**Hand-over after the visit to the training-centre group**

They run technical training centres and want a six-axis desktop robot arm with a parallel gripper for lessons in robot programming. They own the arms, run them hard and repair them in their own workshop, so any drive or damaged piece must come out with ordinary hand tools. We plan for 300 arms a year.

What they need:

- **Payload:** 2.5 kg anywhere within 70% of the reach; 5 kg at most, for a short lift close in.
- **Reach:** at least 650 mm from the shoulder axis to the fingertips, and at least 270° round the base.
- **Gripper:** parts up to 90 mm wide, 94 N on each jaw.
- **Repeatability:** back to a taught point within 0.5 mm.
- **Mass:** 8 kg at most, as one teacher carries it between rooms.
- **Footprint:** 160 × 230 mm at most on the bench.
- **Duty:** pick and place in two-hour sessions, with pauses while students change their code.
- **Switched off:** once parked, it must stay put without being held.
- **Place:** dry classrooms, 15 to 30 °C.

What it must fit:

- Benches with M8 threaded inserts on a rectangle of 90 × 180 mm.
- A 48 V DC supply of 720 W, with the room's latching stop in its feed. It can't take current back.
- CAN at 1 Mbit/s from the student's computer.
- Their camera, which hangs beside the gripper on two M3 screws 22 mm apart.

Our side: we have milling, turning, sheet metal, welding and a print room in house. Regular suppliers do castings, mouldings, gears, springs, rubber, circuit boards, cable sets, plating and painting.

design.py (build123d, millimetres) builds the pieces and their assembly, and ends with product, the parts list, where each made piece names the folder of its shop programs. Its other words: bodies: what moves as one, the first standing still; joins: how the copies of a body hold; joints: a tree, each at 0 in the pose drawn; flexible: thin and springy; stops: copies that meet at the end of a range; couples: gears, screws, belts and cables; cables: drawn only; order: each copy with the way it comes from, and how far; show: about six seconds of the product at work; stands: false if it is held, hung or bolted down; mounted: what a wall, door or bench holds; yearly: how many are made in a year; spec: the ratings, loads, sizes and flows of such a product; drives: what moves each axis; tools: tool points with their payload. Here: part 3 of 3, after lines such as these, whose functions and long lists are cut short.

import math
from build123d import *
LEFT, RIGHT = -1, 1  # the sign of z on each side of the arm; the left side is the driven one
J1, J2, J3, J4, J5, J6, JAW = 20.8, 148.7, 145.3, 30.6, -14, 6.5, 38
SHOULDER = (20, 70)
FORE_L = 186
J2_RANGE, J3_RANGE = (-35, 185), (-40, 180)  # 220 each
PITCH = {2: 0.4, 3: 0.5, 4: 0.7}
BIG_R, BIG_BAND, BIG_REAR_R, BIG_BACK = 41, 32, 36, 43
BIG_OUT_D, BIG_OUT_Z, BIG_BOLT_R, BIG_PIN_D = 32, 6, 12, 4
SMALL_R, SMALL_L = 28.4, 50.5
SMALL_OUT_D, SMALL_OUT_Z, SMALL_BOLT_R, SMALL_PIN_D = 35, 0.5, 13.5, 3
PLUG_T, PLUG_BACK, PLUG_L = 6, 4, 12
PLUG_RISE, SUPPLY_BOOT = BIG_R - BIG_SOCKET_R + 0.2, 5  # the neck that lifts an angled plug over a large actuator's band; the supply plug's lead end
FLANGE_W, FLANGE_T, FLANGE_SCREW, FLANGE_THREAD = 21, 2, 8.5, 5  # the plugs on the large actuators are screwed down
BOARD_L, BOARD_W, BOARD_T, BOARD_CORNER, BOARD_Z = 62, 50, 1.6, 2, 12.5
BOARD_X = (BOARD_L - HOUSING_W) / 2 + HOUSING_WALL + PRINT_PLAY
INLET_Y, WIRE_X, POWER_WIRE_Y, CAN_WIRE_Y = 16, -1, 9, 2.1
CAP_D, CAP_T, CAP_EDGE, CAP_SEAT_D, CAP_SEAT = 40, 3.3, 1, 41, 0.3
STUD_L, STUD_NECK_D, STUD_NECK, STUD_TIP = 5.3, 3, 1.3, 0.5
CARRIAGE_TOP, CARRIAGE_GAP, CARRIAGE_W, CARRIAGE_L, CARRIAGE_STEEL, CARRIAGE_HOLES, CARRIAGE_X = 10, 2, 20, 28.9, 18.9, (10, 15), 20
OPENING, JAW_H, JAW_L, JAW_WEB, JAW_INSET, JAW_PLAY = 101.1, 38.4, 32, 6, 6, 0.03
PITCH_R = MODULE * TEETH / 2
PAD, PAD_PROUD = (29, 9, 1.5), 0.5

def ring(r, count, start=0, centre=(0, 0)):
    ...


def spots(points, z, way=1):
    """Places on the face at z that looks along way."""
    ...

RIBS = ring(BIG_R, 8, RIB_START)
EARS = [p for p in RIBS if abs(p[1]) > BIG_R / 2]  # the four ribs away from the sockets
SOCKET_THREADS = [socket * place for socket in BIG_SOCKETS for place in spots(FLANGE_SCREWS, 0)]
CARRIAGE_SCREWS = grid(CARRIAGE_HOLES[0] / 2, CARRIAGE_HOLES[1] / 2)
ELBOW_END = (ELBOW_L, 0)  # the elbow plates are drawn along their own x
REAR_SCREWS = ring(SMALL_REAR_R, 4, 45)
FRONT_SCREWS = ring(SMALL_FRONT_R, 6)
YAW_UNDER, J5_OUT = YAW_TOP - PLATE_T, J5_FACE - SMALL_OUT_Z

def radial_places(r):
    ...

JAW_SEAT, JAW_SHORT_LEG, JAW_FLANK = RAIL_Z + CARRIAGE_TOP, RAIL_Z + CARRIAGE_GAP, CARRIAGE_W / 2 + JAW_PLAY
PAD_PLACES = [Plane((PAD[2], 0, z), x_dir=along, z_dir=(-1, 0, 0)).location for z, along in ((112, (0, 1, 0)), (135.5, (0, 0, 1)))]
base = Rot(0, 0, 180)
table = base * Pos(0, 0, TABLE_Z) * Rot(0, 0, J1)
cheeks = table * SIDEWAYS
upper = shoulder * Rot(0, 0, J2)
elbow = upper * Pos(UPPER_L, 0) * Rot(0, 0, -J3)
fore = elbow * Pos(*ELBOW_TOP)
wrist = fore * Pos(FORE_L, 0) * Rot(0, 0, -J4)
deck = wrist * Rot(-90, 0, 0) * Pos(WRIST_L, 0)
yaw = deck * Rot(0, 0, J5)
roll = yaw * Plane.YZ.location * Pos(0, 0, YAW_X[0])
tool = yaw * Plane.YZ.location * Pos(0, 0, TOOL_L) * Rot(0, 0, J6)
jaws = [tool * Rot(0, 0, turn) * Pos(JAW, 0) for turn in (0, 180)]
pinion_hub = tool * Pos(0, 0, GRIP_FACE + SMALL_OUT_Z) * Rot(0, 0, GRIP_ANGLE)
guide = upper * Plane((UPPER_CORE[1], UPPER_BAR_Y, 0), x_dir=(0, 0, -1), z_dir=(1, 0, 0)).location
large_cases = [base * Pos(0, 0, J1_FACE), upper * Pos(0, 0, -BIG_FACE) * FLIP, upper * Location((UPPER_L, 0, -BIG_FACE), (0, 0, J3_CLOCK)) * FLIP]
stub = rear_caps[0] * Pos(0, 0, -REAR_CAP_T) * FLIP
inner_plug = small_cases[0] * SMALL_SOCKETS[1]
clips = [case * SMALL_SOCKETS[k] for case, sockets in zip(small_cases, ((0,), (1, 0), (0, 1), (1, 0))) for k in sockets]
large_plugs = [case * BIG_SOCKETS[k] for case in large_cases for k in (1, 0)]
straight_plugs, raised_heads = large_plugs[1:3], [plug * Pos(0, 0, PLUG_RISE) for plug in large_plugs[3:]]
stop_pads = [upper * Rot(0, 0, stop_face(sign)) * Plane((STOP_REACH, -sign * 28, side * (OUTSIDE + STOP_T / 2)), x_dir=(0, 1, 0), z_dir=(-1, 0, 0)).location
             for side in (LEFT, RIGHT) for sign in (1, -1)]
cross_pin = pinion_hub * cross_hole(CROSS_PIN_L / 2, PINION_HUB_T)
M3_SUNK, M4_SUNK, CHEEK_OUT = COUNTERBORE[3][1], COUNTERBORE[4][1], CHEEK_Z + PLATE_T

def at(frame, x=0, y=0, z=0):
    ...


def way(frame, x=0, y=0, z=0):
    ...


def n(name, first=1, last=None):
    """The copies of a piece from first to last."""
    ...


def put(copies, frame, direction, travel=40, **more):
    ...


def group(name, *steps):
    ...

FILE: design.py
def tapped_holes(places, size, depth):
    return [{"male": False, "d": size, "pitch": PITCH[size], "from": at(place), "to": at(place, z=-depth)} for place in places]


def cap_threads(centres, side):
    return tapped_holes(spots(centres, side * (CHEEK_OUT - CAP_SEAT), side), 4, STUD_L + 0.2)


def made(name, material, finish, **more):
    return {name: {"folder": name.lower().replace(" ", "_"), "material": material, "finish": finish, **more}}


def screws(standard, *names):
    return {name: {"bought": standard, "finish": "stainless steel"} for name in names}

def lead(*points, d, finish="black braided nylon", aside=0, above=0):
    """points: body, frame, place and, at a plug, the lead's direction. aside, above: how far this core lies off the lead's middle."""
    places = [Vector(at(frame, *place)) for _, frame, place, *_ in points]
    ways = [Vector(way(frame, *direction[0])) if direction else (places[k + 1] - places[k - 1]).normalized() for k, (_, frame, _, *direction) in enumerate(points)]
    sides = [Vector(way(points[0][1], x=1))]
    for heading in ways[1:]:
        sides.append((sides[-1] - heading * sides[-1].dot(heading)).normalized())
    twist = (sides[-1].get_signed_angle(Vector(way(points[-1][1], x=1)), ways[-1]) + 90) % 180 - 90  # the cores lie flat in both plugs
    sides = [side.rotate(Axis((0, 0, 0), heading), twist * k / (len(points) - 1)) for k, (side, heading) in enumerate(zip(sides, ways))]
    return {"d": d, "finish": finish, "through": [[point[0], [round(v, 3) for v in place + side * aside + heading.cross(side) * above], [round(v, 4) for v in heading]]
                                                  for point, place, side, heading in zip(points, places, sides, ways)]}


def open_lead(*points):
    """A lead in open braid: its red and its black core side by side, each with one wire of the CAN pair."""
    return [lead(*points, d=3.6, finish=finish, aside=aside) for finish, aside in (("#7d2723 rubber", 1.8), ("black braided nylon", -1.8))]


def round_lead(*points):
    """A lead in close black braid, 7 across: its two cores and the CAN pair lie loose in it, and each bends by itself."""
    return [lead(*points, d=3.3, aside=aside, above=above) for aside, above in ring(1.9, 3, 90)]


def leaves(body, plug):
    return body, plug, (0, PLUG_L - PLUG_BACK, PLUG_T / 2), (0, 1, 0)


def enters(body, plug):
    return body, plug, (0, PLUG_L - PLUG_BACK, PLUG_T / 2), (0, -1, 0)


UP, DOWN, AHEAD, FROM_LEFT, FROM_RIGHT, FROM_BEHIND = (0, 0, 1), (0, 0, -1), (1, 0, 0), (0, 0, LEFT), (0, 0, RIGHT), (-1, 0, 0)
LARGE_PLUGS = n("Supply plug") + n("Straight plug", 1, 2) + n("Raised plug", 1, 3)
CLIPPED_PLUGS = n("Angled plug", 2, 7) + n("Terminator plug")


def plug_steps(*numbers):
    """A small actuator's plugs, each under its clip."""
    return [put(copies, clips[k - 1], UP, 25) for k in numbers for copies in (CLIPPED_PLUGS[k - 1:k], n("Plug clip", k), n("Clip screw", 2 * k - 1, 2 * k))]


def large_plug_steps(*numbers):
    return [put(copies, large_plugs[k - 1], UP, 25) for k in numbers for copies in (LARGE_PLUGS[k - 1:k], n("Plug screw", 2 * k - 1, 2 * k))]


def washer_step(k):
    """A finger's washers drop in beside its blade."""
    return {"put": n("Finger washer", 4 * k - 3, 4 * k), "path": [[8 * v for v in way(tool, z=1)], [25 * v for v in way(jaws[k - 1], x=1)]]}


def clipped(*numbers):
    return [copy for step in plug_steps(*numbers) for copy in step["put"]]


def actuator(size, k):
    return n(f"{size} actuator case", k) + n(f"{size} actuator output", k)


def idler(k):
    return n("Idler inner ring", k) + n("Idler outer ring", k)


def large_drive(k, *plugs):
    case = large_cases[k]
    return group(f"J{k + 1} drive", {"put": actuator("Large", k + 1)},
                 put(n("Front adapter", k), case, UP), put(n("Adapter screw", 4 * k - 3, 4 * k), case, UP),
                 put(n("Rear cup", k), case, DOWN), put(n("Cup screw", 4 * k - 3, 4 * k), case, DOWN), put(idler(k), case, DOWN), *large_plug_steps(*plugs))


def plate_group(link, side, frame, first):
    name = "left" if side == LEFT else "right"
    return group(f"{link} {name} side", {"put": n(f"{link} plate {name}")}, put(n(f"{link} filler {name}"), frame, (0, 0, side)),
                 put(n("Filler screw", first, first + 1), frame, (0, 0, -side)))


ALLOY, SHEET_ALLOY = "aluminium 6061-T6", "aluminium 5052-H32"
SILVER, BLACK_METAL, BLACK, LIME = "aluminium", "#1e1e20 anodised", "#262628 plastic", "#e2f43c plastic"
LARGE = "quasi-direct-drive actuator RobStride 06, 48 V, planetary 9:1, 11 N m rated, 36 N m peak, with CAN driver and two encoders"
SMALL = "quasi-direct-drive actuator RobStride 00, 48 V, planetary 10:1, 5 N m rated, 14 N m peak, with CAN driver and two encoders"
GUIDE_RAIL = "profile rail and carriage miniature 9, standard, 170 long, 1.86 kN"
JAW_RATIO = math.radians(PITCH_R)
GRIP_TORQUE = 1500  # N mm at the pinion
GRIP_FORCE = round(GRIP_TORQUE / PITCH_R / 2)  # on each jaw
PAD_Z = PAD_PLACES[1].position.Z
TOP_OF_BOARD = BOARD_Z + BOARD_T

product = {
    "name": "RS six-axis desktop robot arm",
    "yearly": 300,
    "pieces": {
        **made("Base plate", "ABS", "#3a3a3c plastic"), **made("Base housing", "ABS", BLACK), **made("Base hatch", "ABS", BLACK), **made("Base lid", ALLOY, BLACK_METAL),
        **made("Splitter board", "FR4", "green plastic"), **made("Turntable", ALLOY, SILVER),
        **made("Shoulder cheek left", ALLOY, SILVER, threads=cap_threads([SHOULDER], LEFT)), **made("Shoulder cheek right", ALLOY, SILVER, threads=cap_threads([SHOULDER], RIGHT)),
        **made("Elbow plate left", ALLOY, SILVER, threads=cap_threads([(0, 0), ELBOW_END], LEFT)), **made("Elbow plate right", ALLOY, SILVER, threads=cap_threads([(0, 0), ELBOW_END], RIGHT)),
        **made("Wrist cheek left", ALLOY, SILVER, threads=cap_threads([(0, 0)], LEFT)), **made("Wrist cheek right", ALLOY, SILVER, threads=cap_threads([(0, 0)], RIGHT)),
        **made("Joint cap", ALLOY, SILVER, threads=[{"male": True, "d": 4, "pitch": PITCH[4], "from": [0, 0, -STUD_NECK], "to": [0, 0, -STUD_L]}]),
        **made("Front adapter", ALLOY, SILVER), **made("Rear cup", ALLOY, SILVER),
        **made("Upper arm plate left", SHEET_ALLOY, SILVER), **made("Upper arm plate right", SHEET_ALLOY, SILVER),
        **made("Forearm plate left", SHEET_ALLOY, SILVER), **made("Forearm plate right", SHEET_ALLOY, SILVER),
        **made("Upper arm core", "ABS", BLACK), **made("Forearm core", "ABS", BLACK), **made("Cable guide", "ABS", BLACK), **made("Tail bar", "ABS", BLACK),
        **made("Upper arm filler left", "PLA", BLACK), **made("Upper arm filler right", "PLA", BLACK),
        **made("Forearm filler left", "PLA", BLACK), **made("Forearm filler right", "PLA", BLACK), **made("Link cover", "PLA", LIME),
        **made("Stop block left", ALLOY, SILVER), **made("Stop block right", ALLOY, SILVER), **made("Stop pad", "rubber NBR", "black rubber"),
        **made("Elbow spacer", ALLOY, SILVER), **made("Rear cap", ALLOY, BLACK_METAL), **made("Mounting cap", ALLOY, BLACK_METAL),
        **made("Wrist stub", ALLOY, BLACK_METAL), **made("Plug clip", "ABS", BLACK),
        **made("Wrist plate", ALLOY, SILVER), **made("Yaw bracket", ALLOY, SILVER), **made("Roll plate", ALLOY, SILVER), **made("Parking rest", "ABS", LIME),
        **made("Tool hub", ALLOY, SILVER), **made("Gripper adapter", ALLOY, SILVER), **made("Gripper back plate", SHEET_ALLOY, SILVER), **made("Rail frame", "ABS", LIME),
        **made("Pinion hub", "alloy steel 42CrMo4", "nickel steel"), **made("Pinion", "alloy steel 42CrMo4", "blackened steel"), **made("Rack", "aluminium 7075-T6", SILVER),
        **made("Jaw bracket", ALLOY, SILVER), **made("Finger", "ABS", BLACK), **made("Grip pad", "rubber NBR", "#3c3c3e rubber"),
        "Large actuator case": {"bought": LARGE, "material": "aluminium", "finish": "#111113 paint", "grams": 540,
                                "threads": tapped_holes(spots(RIBS, 0) + spots(EARS, -BIG_BAND, -1), 3, 8) + tapped_holes(SOCKET_THREADS, 2, FLANGE_THREAD)},
        "Large actuator output": {"bought": LARGE, "material": "steel", "finish": "stainless steel", "grams": 81, "threads": tapped_holes(spots(ring(BIG_BOLT_R, 6), BIG_OUT_Z), 4, 12)},
        "Small actuator case": {"bought": SMALL, "material": "aluminium", "finish": "#111113 paint", "grams": 260,
                                "threads": tapped_holes(spots(FRONT_SCREWS, 0), 3, 6) + tapped_holes(spots(REAR_SCREWS, -SMALL_L, -1), 3, 6.5)},
        "Small actuator output": {"bought": SMALL, "material": "steel", "finish": "stainless steel", "grams": 50, "threads": tapped_holes(spots(ring(SMALL_BOLT_R, 6), SMALL_OUT_Z), 3, 7)},
        "Thrust cage": {"bought": "needle thrust bearing cage AXK 5578, 55 x 78 x 3", "material": "bearing steel", "finish": "steel", "grams": 33},
        "Thrust washer": {"bought": "thrust bearing washer AS 5578, 55 x 78 x 1", "material": "bearing steel", "finish": "ground steel", "grams": 19},
        "Thrust shim": {"bought": "shim ring 60 x 75 x 0.5, steel, DIN 988", "material": "steel strip, cold rolled", "finish": "steel", "grams": 6.2},
        "Elbow pin": {"bought": "slotted spring pin ISO 8752 4 x 16, heavy duty, 11.24 kN", "material": "spring steel", "finish": "oiled spring steel", "grams": 0.93},
        "Cross pin": {"bought": "slotted spring pin ISO 8752 3 x 12, heavy duty, 6.32 kN", "material": "spring steel", "finish": "oiled spring steel", "grams": 0.39, "flexible": True},
        "Idler inner ring": {"bought": "BEARING 6803"}, "Idler outer ring": {"bought": "BEARING 6803"},
        "Rail": {"bought": GUIDE_RAIL, "material": "bearing steel", "finish": "ground steel", "grams": 65},
        "Carriage": {"bought": GUIDE_RAIL, "material": "bearing steel", "finish": "blackened steel", "grams": 16, "threads": tapped_holes(spots(CARRIAGE_SCREWS, CARRIAGE_TOP), 3, 3)},
        "Supply plug": {"bought": "keyed plug XT30 2+2, reverse-angled, with screw flange, 15 A, 30 A peak, moulded on its lead", "material": "PA6", "finish": BLACK, "grams": 4},
        "Straight plug": {"bought": "keyed plug XT30 2+2, straight, with screw flange, 15 A, 30 A peak, moulded on its lead", "material": "PA6", "finish": BLACK, "grams": 4},
        "Raised plug": {"bought": "keyed plug XT30 2+2, angled on a neck, with screw flange, 15 A, 30 A peak, moulded on its lead", "material": "PA6", "finish": BLACK, "grams": 4},
        "Angled plug": {"bought": "keyed plug XT30 2+2, angled, 15 A, 30 A peak, moulded on its lead", "material": "PA6", "finish": BLACK, "grams": 3},
        "Terminator plug": {"bought": "keyed plug XT30 2+2, angled, without a lead, 120 ohm resistor moulded in across its CAN contacts", "material": "PA6", "finish": BLACK, "grams": 3},
        "Base washer": {"bought": "large washer ISO 7093 M4, 12 x 1", "material": "steel", "finish": "zinc steel", "grams": 0.77},
        "Finger washer": {"bought": "ISO7089 M3", "finish": "stainless steel"}, "Camera nut": {"bought": "ISO4032 M3", "finish": "stainless steel"}, "Tool pin": {"bought": "ISO2338 3x6"},
        # Screws in metal go in with medium thread-locker: M2 at 0.2, M3 at 0.6 and M4 at 1.5 N m, those that clamp plastic at half that (10 MPa under the base washers).
        # The bracket screws take 2.5 N m: their joint stays shut to 12 N m. The wrist cheek screws are class 12.9, in zinc flake, and take 1.8 N m: one cheek holds 15 N m by friction.
        # The joint caps are turned in by hand, with the weak grade. The finger screws engage 2.5, as the carriages' threads are only 3 deep
        **screws("ISO4762 M4x70", "Base screw"), **screws("ISO4762 M4x16", "Large output screw", "Cheek screw", "Bracket screw"),
        "Wrist cheek screw": {"bought": "ISO4762 M3x12", "finish": "zinc steel"},
        **screws("ISO4762 M3x25", "Cup screw", "Rail screw"),
        **screws("ISO4762 M3x12", "Elbow screw", "Wrist output screw", "Finger screw"),
        **screws("ISO4762 M3x8", "Adapter screw", "Hub screw", "Rest screw"), **screws("ISO4762 M3x6", "Stop screw"), **screws("ISO4762 M2x6", "Clip screw", "Plug screw"),
        **screws("ISO10642 M3x6", "Idler side screw"), **screws("ISO10642 M3x8", "Upper arm screw", "Forearm screw", "Lid screw", "Wrist plate screw", "Rear cap screw", "Back plate screw"),
        **screws("ISO10642 M3x10", "Gripper screw", "Radial screw"), **screws("ISO10642 M3x12", "Stub screw", "Rack screw"), **screws("ISO10642 M3x16", "Roll screw"),
        **screws("WOOD 3x12", "Core screw", "Filler screw", "Cover screw", "Guide screw", "Tail screw", "Hatch screw"), **screws("TAPPING 2.9x13", "Stop core screw"),
    },
    "bodies": {
        "base": n("Base plate"),
        "turntable": [*n("Turntable"), *n("Thrust washer", 2), *n("Shoulder cheek left"), *n("Shoulder cheek right"), *n("Large actuator output", 1, 2), *n("Idler outer ring"),
                      *n("Large output screw", 1, 12), *n("Cheek screw", 1, 6), *n("Joint cap", 1, 2)],
        "upper arm": [*[f"{name} {side}-1" for name in ("Upper arm plate", "Upper arm filler", "Stop block") for side in ("left", "right")],
                      *n("Upper arm core"), *n("Cable guide"), *n("Link cover"), *n("Stop pad", 1, 4), *n("Large actuator case", 2, 3), *n("Front adapter", 1, 2), *n("Rear cup", 1, 2),
                      *n("Idler inner ring", 1, 2), *LARGE_PLUGS[2:], *n("Plug screw", 5, 12), *n("Adapter screw", 1, 8), *n("Cup screw", 1, 8), *n("Upper arm screw", 1, 24),
                      *n("Core screw", 1, 4), *n("Filler screw", 1, 4), *n("Cover screw", 1, 2), *n("Guide screw", 1, 2), *n("Stop screw", 1, 6), *n("Stop core screw", 1, 4)],
        "forearm": [*[f"{name} {side}-1" for name in ("Elbow plate", "Forearm plate", "Forearm filler") for side in ("left", "right")],
                    *n("Large actuator output", 3), *n("Idler outer ring", 2), *n("Elbow spacer"), *n("Forearm core"), *n("Tail bar"), *n("Link cover", 2), *n("Small actuator case"),
                    *n("Mounting cap"), *n("Wrist stub"), *n("Idler inner ring", 3), *n("Angled plug"), *clipped(1), *n("Joint cap", 3, 6), *n("Large output screw", 13, 18),
                    *n("Elbow screw", 1, 8), *n("Elbow pin", 1, 4),
                    *n("Core screw", 5, 8), *n("Filler screw", 5, 8), *n("Cover screw", 3, 4), *n("Tail screw", 1, 6), *n("Forearm screw", 1, 6), *n("Idler side screw", 1, 4), *n("Stub screw", 1, 4)],
        "wrist": [*n("Wrist cheek left"), *n("Wrist cheek right"), *n("Wrist plate"), *n("Small actuator output"), *n("Idler outer ring", 3), *n("Small actuator case", 2), *n("Rear cap"),
                  *clipped(2, 3), *n("Joint cap", 7, 8), *n("Wrist output screw", 1, 6), *n("Wrist cheek screw", 1, 4), *n("Wrist plate screw", 1, 6), *n("Rear cap screw", 1, 4)],
        "roll bracket": [*n("Yaw bracket"), *n("Roll plate"), *n("Parking rest"), *n("Small actuator output", 2), *n("Small actuator case", 3), *n("Mounting cap", 2), *clipped(4, 5),
                         *n("Wrist output screw", 7, 12), *n("Bracket screw", 1, 2), *n("Roll screw", 1, 4), *n("Rest screw", 1, 3)],
        "gripper": [*n("Tool hub"), *n("Gripper adapter"), *n("Gripper back plate"), *n("Rail frame"), *n("Rail"), *n("Small actuator output", 3), *n("Small actuator case", 4), *n("Mounting cap", 3),
                    *clipped(6, 7), *n("Tool pin"), *n("Camera nut", 1, 2), *n("Hub screw", 1, 6), *n("Gripper screw", 1, 4), *n("Radial screw", 1, 3), *n("Back plate screw", 1, 6), *n("Rail screw", 1, 6)],
        "pinion": [*n("Pinion"), *n("Pinion hub"), *n("Small actuator output", 4), *n("Hub screw", 7, 12), *n("Cross pin")],
        **{body: [*n("Carriage", k), *n("Rack", k), *n("Jaw bracket", k), *n("Finger", k), *n("Grip pad", 2 * k - 1, 2 * k),
                  *n("Finger washer", 4 * k - 3, 4 * k), *n("Finger screw", 4 * k - 3, 4 * k), *n("Rack screw", 2 * k - 1, 2 * k)] for k, body in ((1, "left jaw"), (2, "right jaw"))},
    },
    "joins": [
        *[[f"Idler inner ring-{k}", copy, "press"] for k, copy in enumerate(("Rear cup-1", "Rear cup-2", "Wrist stub-1"), 1)],
        *[[f"Elbow pin-{k}", "Elbow spacer-1", "press"] for k in range(1, 5)],
        ["Cross pin-1", "Pinion-1", "press"], ["Tool pin-1", "Tool hub-1", "press"],
        # J4's first plug holds by its sprung contacts, and the forearm's core stands too near for it to back out
        ["Angled plug-1", "Small actuator case-1", "press"],
        *[[f"Stop pad-{k}", f"Stop block {side}-1", "glue"] for k, side in enumerate(("left", "left", "right", "right"), 1)],
        *[[f"Grip pad-{k}", f"Finger-{(k + 1) // 2}", "glue"] for k in range(1, 5)],
    ],
    "joints": [
        {"name": "base turn", "type": "hinge", "on": "base", "moves": "turntable", "at": at(table), "axis": way(table, z=1), "range": [-150 - J1, 150 - J1]},
        {"name": "shoulder", "type": "hinge", "on": "turntable", "moves": "upper arm", "at": at(upper), "axis": way(upper, z=1), "range": [end - J2 for end in J2_RANGE]},
        {"name": "elbow", "type": "hinge", "on": "upper arm", "moves": "forearm", "at": at(elbow), "axis": way(elbow, z=-1), "range": [end - J3 for end in J3_RANGE]},
        {"name": "wrist pitch", "type": "hinge", "on": "forearm", "moves": "wrist", "at": at(wrist), "axis": way(wrist, z=-1), "range": [-90 - J4, 90 - J4]},
        {"name": "wrist yaw", "type": "hinge", "on": "wrist", "moves": "roll bracket", "at": at(yaw, z=J5_OUT), "axis": way(yaw, z=1), "range": [-90 - J5, 90 - J5]},
        {"name": "wrist roll", "type": "hinge", "on": "roll bracket", "moves": "gripper", "at": at(tool), "axis": way(tool, z=1), "range": [-180 - J6, 180 - J6]},
        {"name": "grip", "type": "hinge", "on": "gripper", "moves": "pinion", "at": at(pinion_hub), "axis": way(tool, z=-1), "range": [-JAW / JAW_RATIO, (OPENING / 2 - JAW) / JAW_RATIO]},
        *[{"name": f"{body} slide", "type": "slide", "on": "gripper", "moves": body, "at": at(jaw, CARRIAGE_X, 0, JAW_SEAT), "axis": way(jaw, x=1), "range": [-JAW, OPENING / 2 - JAW]}
          for body, jaw in zip(("left jaw", "right jaw"), jaws)],
    ],
    "couples": [{"follows": f"{body} slide", "drive": "grip", "ratio": JAW_RATIO, "between": [f"Rack-{k}", "Pinion-1"]} for k, body in ((1, "left jaw"), (2, "right jaw"))],
    "stops": [{"joint": "shoulder", "at": end - J2, "between": [f"Stop pad-{k}", "Shoulder cheek left-1"]} for k, end in enumerate(J2_RANGE, 1)],
    # The actuators' own ratings and no-load speeds; the controller runs them far slower. Reaching out, or with the payload, shoulder, elbow and wrist pitch work
    # between rated and peak torque: that is for the seconds of a pick, with rests folded, and the controller sets the load down when their thermistors warn.
    # The gripper's driver is set to a limit of GRIP_TORQUE, for the sake of carriages, fingers and end blocks;
    # the controller asks for 1.2 N m only, unless the part is held at the pads
    "drives": [
        *[{"joint": joint, "by": actuator("Large", k), "rated": 11, "peak": 36, "speed": 2880, "brake": False} for k, joint in enumerate(("base turn", "shoulder", "elbow"), 1)],
        *[{"joint": joint, "by": actuator("Small", k), "rated": 5, "peak": 14, "speed": 1890, "brake": False} for k, joint in enumerate(("wrist pitch", "wrist yaw", "wrist roll"), 1)],
        {"joint": "grip", "by": actuator("Small", 4), "rated": 5, "peak": 14, "limit": GRIP_TORQUE / 1000, "speed": 1890, "brake": False},
    ],
    "tools": [{"on": "Rail-1", "at": at(tool, z=PAD_Z), "payload_kg": 2.5}],
    # Supply: one rail, 48 V DC, 15 A, from an outside supply to the XT30 inlet of the splitter board. The arm has no stop button of its own:
    # the user's latching stop in that feed cuts all seven drives; the arm then drops and the jaws let go, so nothing may be under it, and for any other halt
    # the controller parks it on its rest first. Supply, stop and USB-to-CAN adapter are left out
    # The board fuses the rail (15 A) and joins it with CAN (1 Mbit/s, 120 ohm at this end and in the terminator plug on the gripper's drive). The supply takes no current back: from about 54 V, under the
    # drivers' 60, a transistor on the board turns braking energy into heat in a 10 ohm resistor (300 W in pulses), and a surge diode clips what is left.
    # Each actuator holds its own driver, two encoders and thermistors, fed from this rail; there are no brakes and no fans.
    # Leads are 2 x 1.5 mm2 and a twisted pair in braid, on keyed XT30 2+2 plugs (15 A, 30 A peak), from one actuator's second socket to the next one's first:
    # board to J1; J1 through the front window to J2; J2 through the upper arm's core to J3; J3 under the tail and through the forearm's core to J4;
    # J4 through the wrist plate's window to J5; J5 to J6; J6 to the gripper. Beyond the base each is drawn as two or three cores, not four
    "cables": [
        *[lead(("base", large_plugs[0], (-y / 2, -SUPPLY_BOOT, PLUG_T / 2), (0, -1, 0)), ("base", base, (-32.5, 0.55 * y, 16.8), AHEAD), ("base", base, (-19.5, y, 20.7), AHEAD),
               ("base", base, (BOARD_X + WIRE_X, y, TOP_OF_BOARD), DOWN), d=d, finish=finish)
          for y, d, finish in ((POWER_WIRE_Y, 2.2, "red rubber"), (-POWER_WIRE_Y, 2.2, "black rubber"), (CAN_WIRE_Y, 1.2, "yellow rubber"), (-CAN_WIRE_Y, 1.2, "white rubber"))],
        # 360 long: enough to wrap under J2, where its plug passes 20 over the turntable, and to wind round the base to either end of J1
        *round_lead(("base", straight_plugs[0], (0, 0, PLUG_T), UP), ("base", base, (70, 7, 29)), ("base", base, (113, 44, 38)), ("base", base, (161, 85, 54)), ("turntable", base, (182, 101, 78), UP),
                    ("turntable", base, (164, 88, 104)), ("turntable", base, (130, 58, 112)), ("upper arm", base, (91, 28, 114)), ("upper arm", straight_plugs[1], (0, 0, PLUG_T), DOWN)),
        *open_lead(leaves("upper arm", raised_heads[0]), ("upper arm", upper, (49, -1, -8)), ("upper arm", upper, (63, -3, -12)), ("upper arm", upper, (88, -5, -1)), ("upper arm", upper, (146, -5, -1)),
                   ("upper arm", upper, (176, -1, -9)), ("upper arm", upper, (190, 17, -15)), ("upper arm", upper, (203, 35, -17)), ("upper arm", upper, (213, 39, -7)), enters("upper arm", raised_heads[1])),
        *open_lead(leaves("upper arm", raised_heads[2]), ("upper arm", fore, (-42, -27, -12)), ("forearm", fore, (-62, -25, -20)), ("forearm", fore, (-78, -19, -18)), ("forearm", fore, (-78, -7, -13)),
                   ("forearm", fore, (-63, -7, -3)), ("forearm", fore, (-40, -13, -1)), ("forearm", fore, (-14, -25, -6)), ("forearm", fore, (10, -27, -5)), ("forearm", fore, (30, -17, -2)),
                   ("forearm", fore, (54, -1, 0)), ("forearm", fore, (106, 0, -1)), ("forearm", fore, (131, 0, -12)), ("forearm", fore, (146, 0, -10)), enters("forearm", inner_plug)),
        *open_lead(leaves("forearm", clips[0]), ("forearm", fore, (FORE_L + 35, -2, -9)), ("forearm", fore, (FORE_L + 31, -16, -21)), ("forearm", wrist, (25, -23, -23)), ("wrist", wrist, (15, -32, -23)),
                   ("wrist", wrist, (22, -40, -25)), ("wrist", wrist, (37, -33, -32)), ("wrist", wrist, (50, -16, -32)), ("wrist", wrist, (55, 3, -26)), ("wrist", wrist, (51, 26, -17)),
                   ("wrist", wrist, (47, 52, -6)), enters("wrist", clips[1])),
        *open_lead(leaves("wrist", clips[2]), ("wrist", deck, (43, -2, 62)), ("wrist", yaw, (61, 2, 47)), ("wrist", yaw, (82, 9, 39)), ("roll bracket", yaw, (94, 22, 31)), ("roll bracket", yaw, (95, 33, 19)),
                   ("roll bracket", yaw, (85, 40, 7)), ("roll bracket", yaw, (66, 42, 0)), ("roll bracket", yaw, (40, 39, -1)), enters("roll bracket", clips[3])),
        *open_lead(leaves("roll bracket", clips[4]), ("roll bracket", yaw, (28, -41, -1)), ("roll bracket", tool, (-52, 10, 30)), ("gripper", tool, (-54, 14, 60)), ("gripper", tool, (-54, 21, 86)),
                   ("gripper", tool, (-49, 29, 96)), ("gripper", tool, (-42, 33, 86)), ("gripper", tool, (-34, 26, 64)), enters("gripper", clips[5])),
    ],
    # The lead from J2 is plugged there first; its free plug is drawn through the upper arm's core as J2 goes in, and meets J3 when that link is shut.
    # The lead to J4 likewise goes from J4 back through the forearm's core, and meets J3 as the forearm is offered up. The lead from J4 goes up through the
    # wrist plate's window to J5 once the wrist is on. Each loop in the open gets its second plug after its joint is made. Only the plugs are listed
    "order": [
        group("J1 drive", {"put": n("Base lid")}, put(actuator("Large", 1), base, DOWN), put(n("Lid screw", 1, 8), base, UP)),
        large_drive(1, 4), large_drive(2),
        plate_group("Upper arm", LEFT, upper, 1), plate_group("Upper arm", RIGHT, upper, 3), plate_group("Forearm", LEFT, fore, 5), plate_group("Forearm", RIGHT, fore, 7),
        *[group(f"{side} stop", {"put": n(f"Stop block {side}")}, *[put(n("Stop pad", k), stop_pads[k - 1], UP, 10) for k in pads]) for side, pads in (("left", (1, 2)), ("right", (3, 4)))],
        group("upper arm", {"put": n("Upper arm core")}, put(n("Cable guide"), guide, UP), put(n("Guide screw", 1, 2), guide, UP),
              put(["@Upper arm left side"], upper, FROM_LEFT), put(n("Core screw", 1, 2), upper, FROM_LEFT),
              put(["@J2 drive"], upper, FROM_RIGHT, 90), put(["@J3 drive"], upper, FROM_RIGHT, 90), put(n("Upper arm screw", 1, 12), upper, FROM_LEFT),
              put(["@Upper arm right side"], upper, FROM_RIGHT), put(n("Upper arm screw", 13, 24) + n("Core screw", 3, 4), upper, FROM_RIGHT),
              put(n("Link cover"), upper, (0, 1, 0)), put(n("Cover screw", 1, 2), upper, (0, 1, 0)),
              put(["@left stop"], upper, FROM_LEFT), put(n("Stop screw", 1, 3) + n("Stop core screw", 1, 2), upper, FROM_LEFT),
              put(["@right stop"], upper, FROM_RIGHT), put(n("Stop screw", 4, 6) + n("Stop core screw", 3, 4), upper, FROM_RIGHT), *large_plug_steps(5)),
        group("J4 drive", {"put": actuator("Small", 1)}, put(n("Mounting cap"), stub, UP), put(n("Wrist stub"), stub, UP), put(n("Stub screw", 1, 4), stub, UP), put(idler(3), stub, UP),
              put(n("Angled plug"), inner_plug, UP, 25), *plug_steps(1)),
        group("forearm", {"put": n("Forearm core")}, put(["@Forearm left side"], fore, FROM_LEFT), put(n("Core screw", 5, 6), fore, FROM_LEFT),
              put(n("Elbow spacer"), fore, FROM_RIGHT, 90), put(n("Tail bar"), fore, FROM_RIGHT, 90), put(["@J4 drive"], fore, FROM_RIGHT, 90),
              put(n("Forearm screw", 1, 6) + n("Tail screw", 1, 3), fore, FROM_LEFT),
              put(["@Forearm right side"], fore, FROM_RIGHT), put(n("Idler side screw", 1, 4) + n("Tail screw", 4, 6) + n("Core screw", 7, 8), fore, FROM_RIGHT),
              put(n("Link cover", 2), fore, (0, 1, 0)), put(n("Cover screw", 3, 4), fore, (0, 1, 0))),
        group("pinned hub", {"put": n("Tool hub")}, put(n("Tool pin"), tool, UP, 15)),
        group("J6 drive", {"put": actuator("Small", 3)}, put(n("Mounting cap", 2), roll, DOWN), put(n("Roll plate"), roll, DOWN), put(n("Roll screw", 1, 4), roll, DOWN),
              put(n("Parking rest"), roll, DOWN), put(n("Rest screw", 1, 3), roll, DOWN), *plug_steps(4, 5), put(["@pinned hub"], tool, UP), put(n("Hub screw", 1, 6), tool, UP)),
        group("wrist", {"put": n("Wrist plate")}, put(actuator("Small", 2), deck, UP), put(n("Wrist plate screw", 1, 6), deck, DOWN),
              put(n("Rear cap"), deck, UP), put(n("Rear cap screw", 1, 4), deck, UP),
              put(n("Yaw bracket"), deck, DOWN), put(n("Wrist output screw", 7, 12), deck, DOWN), put(["@J6 drive"], roll, DOWN, 120), put(n("Bracket screw", 1, 2), roll, DOWN), *plug_steps(3)),
        *[group(f"finger {k}", {"put": n("Finger", k)}, put(n("Grip pad", 2 * k - 1, 2 * k), jaws[k - 1], (-1, 0, 0), 10)) for k in (1, 2)],
        group("pinned pinion", {"put": n("Pinion hub")}, put(n("Pinion"), tool, UP), put(n("Cross pin"), cross_pin, UP, 20)),
        group("frame with nuts", {"put": n("Rail frame")}, put(n("Camera nut", 1, 2), tool, DOWN, 15)),
        group("gripper", {"put": actuator("Small", 4)}, put(n("Mounting cap", 3), tool, DOWN), put(n("Gripper adapter"), tool, DOWN), put(n("Gripper screw", 1, 4), tool, DOWN), *plug_steps(7),
              put(["@pinned pinion"], tool, UP), put(n("Hub screw", 7, 12), tool, UP),
              put(n("Gripper back plate"), tool, UP), put(n("Back plate screw", 1, 6), tool, UP), put(["@frame with nuts"], tool, UP), put(n("Rack", 1, 2), tool, UP),
              put(n("Rail") + n("Carriage", 1, 2), tool, UP), put(n("Rail screw", 1) + n("Rail screw", 3, 4) + n("Rail screw", 6), tool, UP),
              put(n("Rail screw", 2) + n("Rail screw", 5), tool, UP, aside={f"Carriage-{k}": [-25 * v for v in way(jaws[k - 1], x=1)] for k in (1, 2)}),
              put(n("Jaw bracket", 1, 2), tool, UP), put(["@finger 1"], tool, UP), put(["@finger 2"], tool, UP), washer_step(1), washer_step(2),
              put(n("Finger screw", 1, 8), tool, UP, 70), put(n("Rack screw", 1, 4), tool, DOWN, 20)),
        {"put": n("Base plate")}, put(n("Base housing"), base, UP, 70), put(["@J1 drive"], base, UP, 70), put(n("Base washer", 1, 4), base, DOWN), put(n("Base screw", 1, 4), base, DOWN, 80),
        put(n("Splitter board"), base, FROM_BEHIND, 80), *large_plug_steps(1), put(n("Base hatch"), base, FROM_BEHIND), put(n("Hatch screw", 1, 2), base, FROM_BEHIND),
        put(n("Thrust shim"), base, UP), put(n("Thrust washer"), base, UP), put(n("Thrust cage"), base, UP), put(n("Thrust washer", 2), base, UP),
        put(n("Turntable"), base, UP), put(n("Large output screw", 1, 6), base, UP),
        put(n("Shoulder cheek left"), cheeks, FROM_LEFT), put(n("Cheek screw", 1, 3), cheeks, FROM_LEFT),
        put(["@upper arm"], cheeks, FROM_RIGHT, 100), put(n("Large output screw", 7, 12), cheeks, FROM_LEFT),
        put(n("Shoulder cheek right"), cheeks, FROM_RIGHT), put(n("Cheek screw", 4, 6), cheeks, FROM_RIGHT),
        *large_plug_steps(2, 3),
        put(n("Elbow plate left"), elbow, FROM_LEFT), put(n("Large output screw", 13, 18), elbow, FROM_LEFT), *large_plug_steps(6),
        put(["@forearm"], elbow, FROM_RIGHT, 100), put(n("Elbow screw", 1, 4), elbow, FROM_LEFT),
        put(n("Elbow plate right"), elbow, FROM_RIGHT), put(n("Elbow screw", 5, 8), elbow, FROM_RIGHT), put(n("Elbow pin", 1, 2), elbow, FROM_LEFT), put(n("Elbow pin", 3, 4), elbow, FROM_RIGHT),
        put(n("Wrist cheek left"), wrist, FROM_LEFT), put(n("Wrist output screw", 1, 6), wrist, FROM_LEFT),
        put(["@wrist"], wrist, FROM_RIGHT, 110), put(n("Wrist cheek screw", 1, 2), wrist, FROM_LEFT),
        put(n("Wrist cheek right"), wrist, FROM_RIGHT), put(n("Wrist cheek screw", 3, 4), wrist, FROM_RIGHT), *plug_steps(2),
        put(["@gripper"], tool, UP), *[put(n("Radial screw", k), tool * place, UP, 20) for k, place in enumerate(radial_places(SMALL_R), 1)], *plug_steps(6),
        put([f"Joint cap-{k}" for k in (1, 3, 5, 7)], cheeks, FROM_LEFT, 15), put([f"Joint cap-{k}" for k in (2, 4, 6, 8)], cheeks, FROM_RIGHT, 15),
    ],
    "show": [
        {"move": {"base turn": 25, "shoulder": -75, "elbow": -40, "wrist pitch": 5, "wrist yaw": 13, "wrist roll": -5, "grip": 80}, "seconds": 1.4},
        {"move": {"grip": -170}, "seconds": 0.6},
        {"move": {"base turn": -30, "shoulder": -45, "elbow": -70, "wrist pitch": -20, "wrist yaw": 55, "wrist roll": 90}, "seconds": 1.2},
        {"move": {"base turn": -100, "shoulder": -75, "elbow": -40, "wrist pitch": 5, "wrist yaw": -20, "wrist roll": -95}, "seconds": 1.3},
        {"move": {"grip": 80}, "seconds": 0.5},
        {"move": {"base turn": 0, "shoulder": 0, "elbow": 0, "wrist pitch": 0, "wrist yaw": 0, "wrist roll": 0, "grip": 0}, "seconds": 1.4},
    ],
    "stands": False,
    "mounted": ["Base plate-1"],  # clamped to the bench, or bolted through its four slots
    "spec": {"grams": 6500, "volts": 48, "watts": 720,
             "work": [{"drive": "grip", "by": "motor", "out": "left jaw slide", "travel": OPENING / 2, "newtons": GRIP_FORCE, "rated": GRIP_TORQUE}],
             "loads": [{"on": f"Finger-{k}", "newtons": newtons, "way": direction, "at": at(jaw, PAD[2], 0, PAD_Z)}
                       for k, jaw in enumerate(jaws, 1) for newtons, direction in ((25, [0, 0, -1]), (GRIP_FORCE, way(jaw, x=1)))]},
}
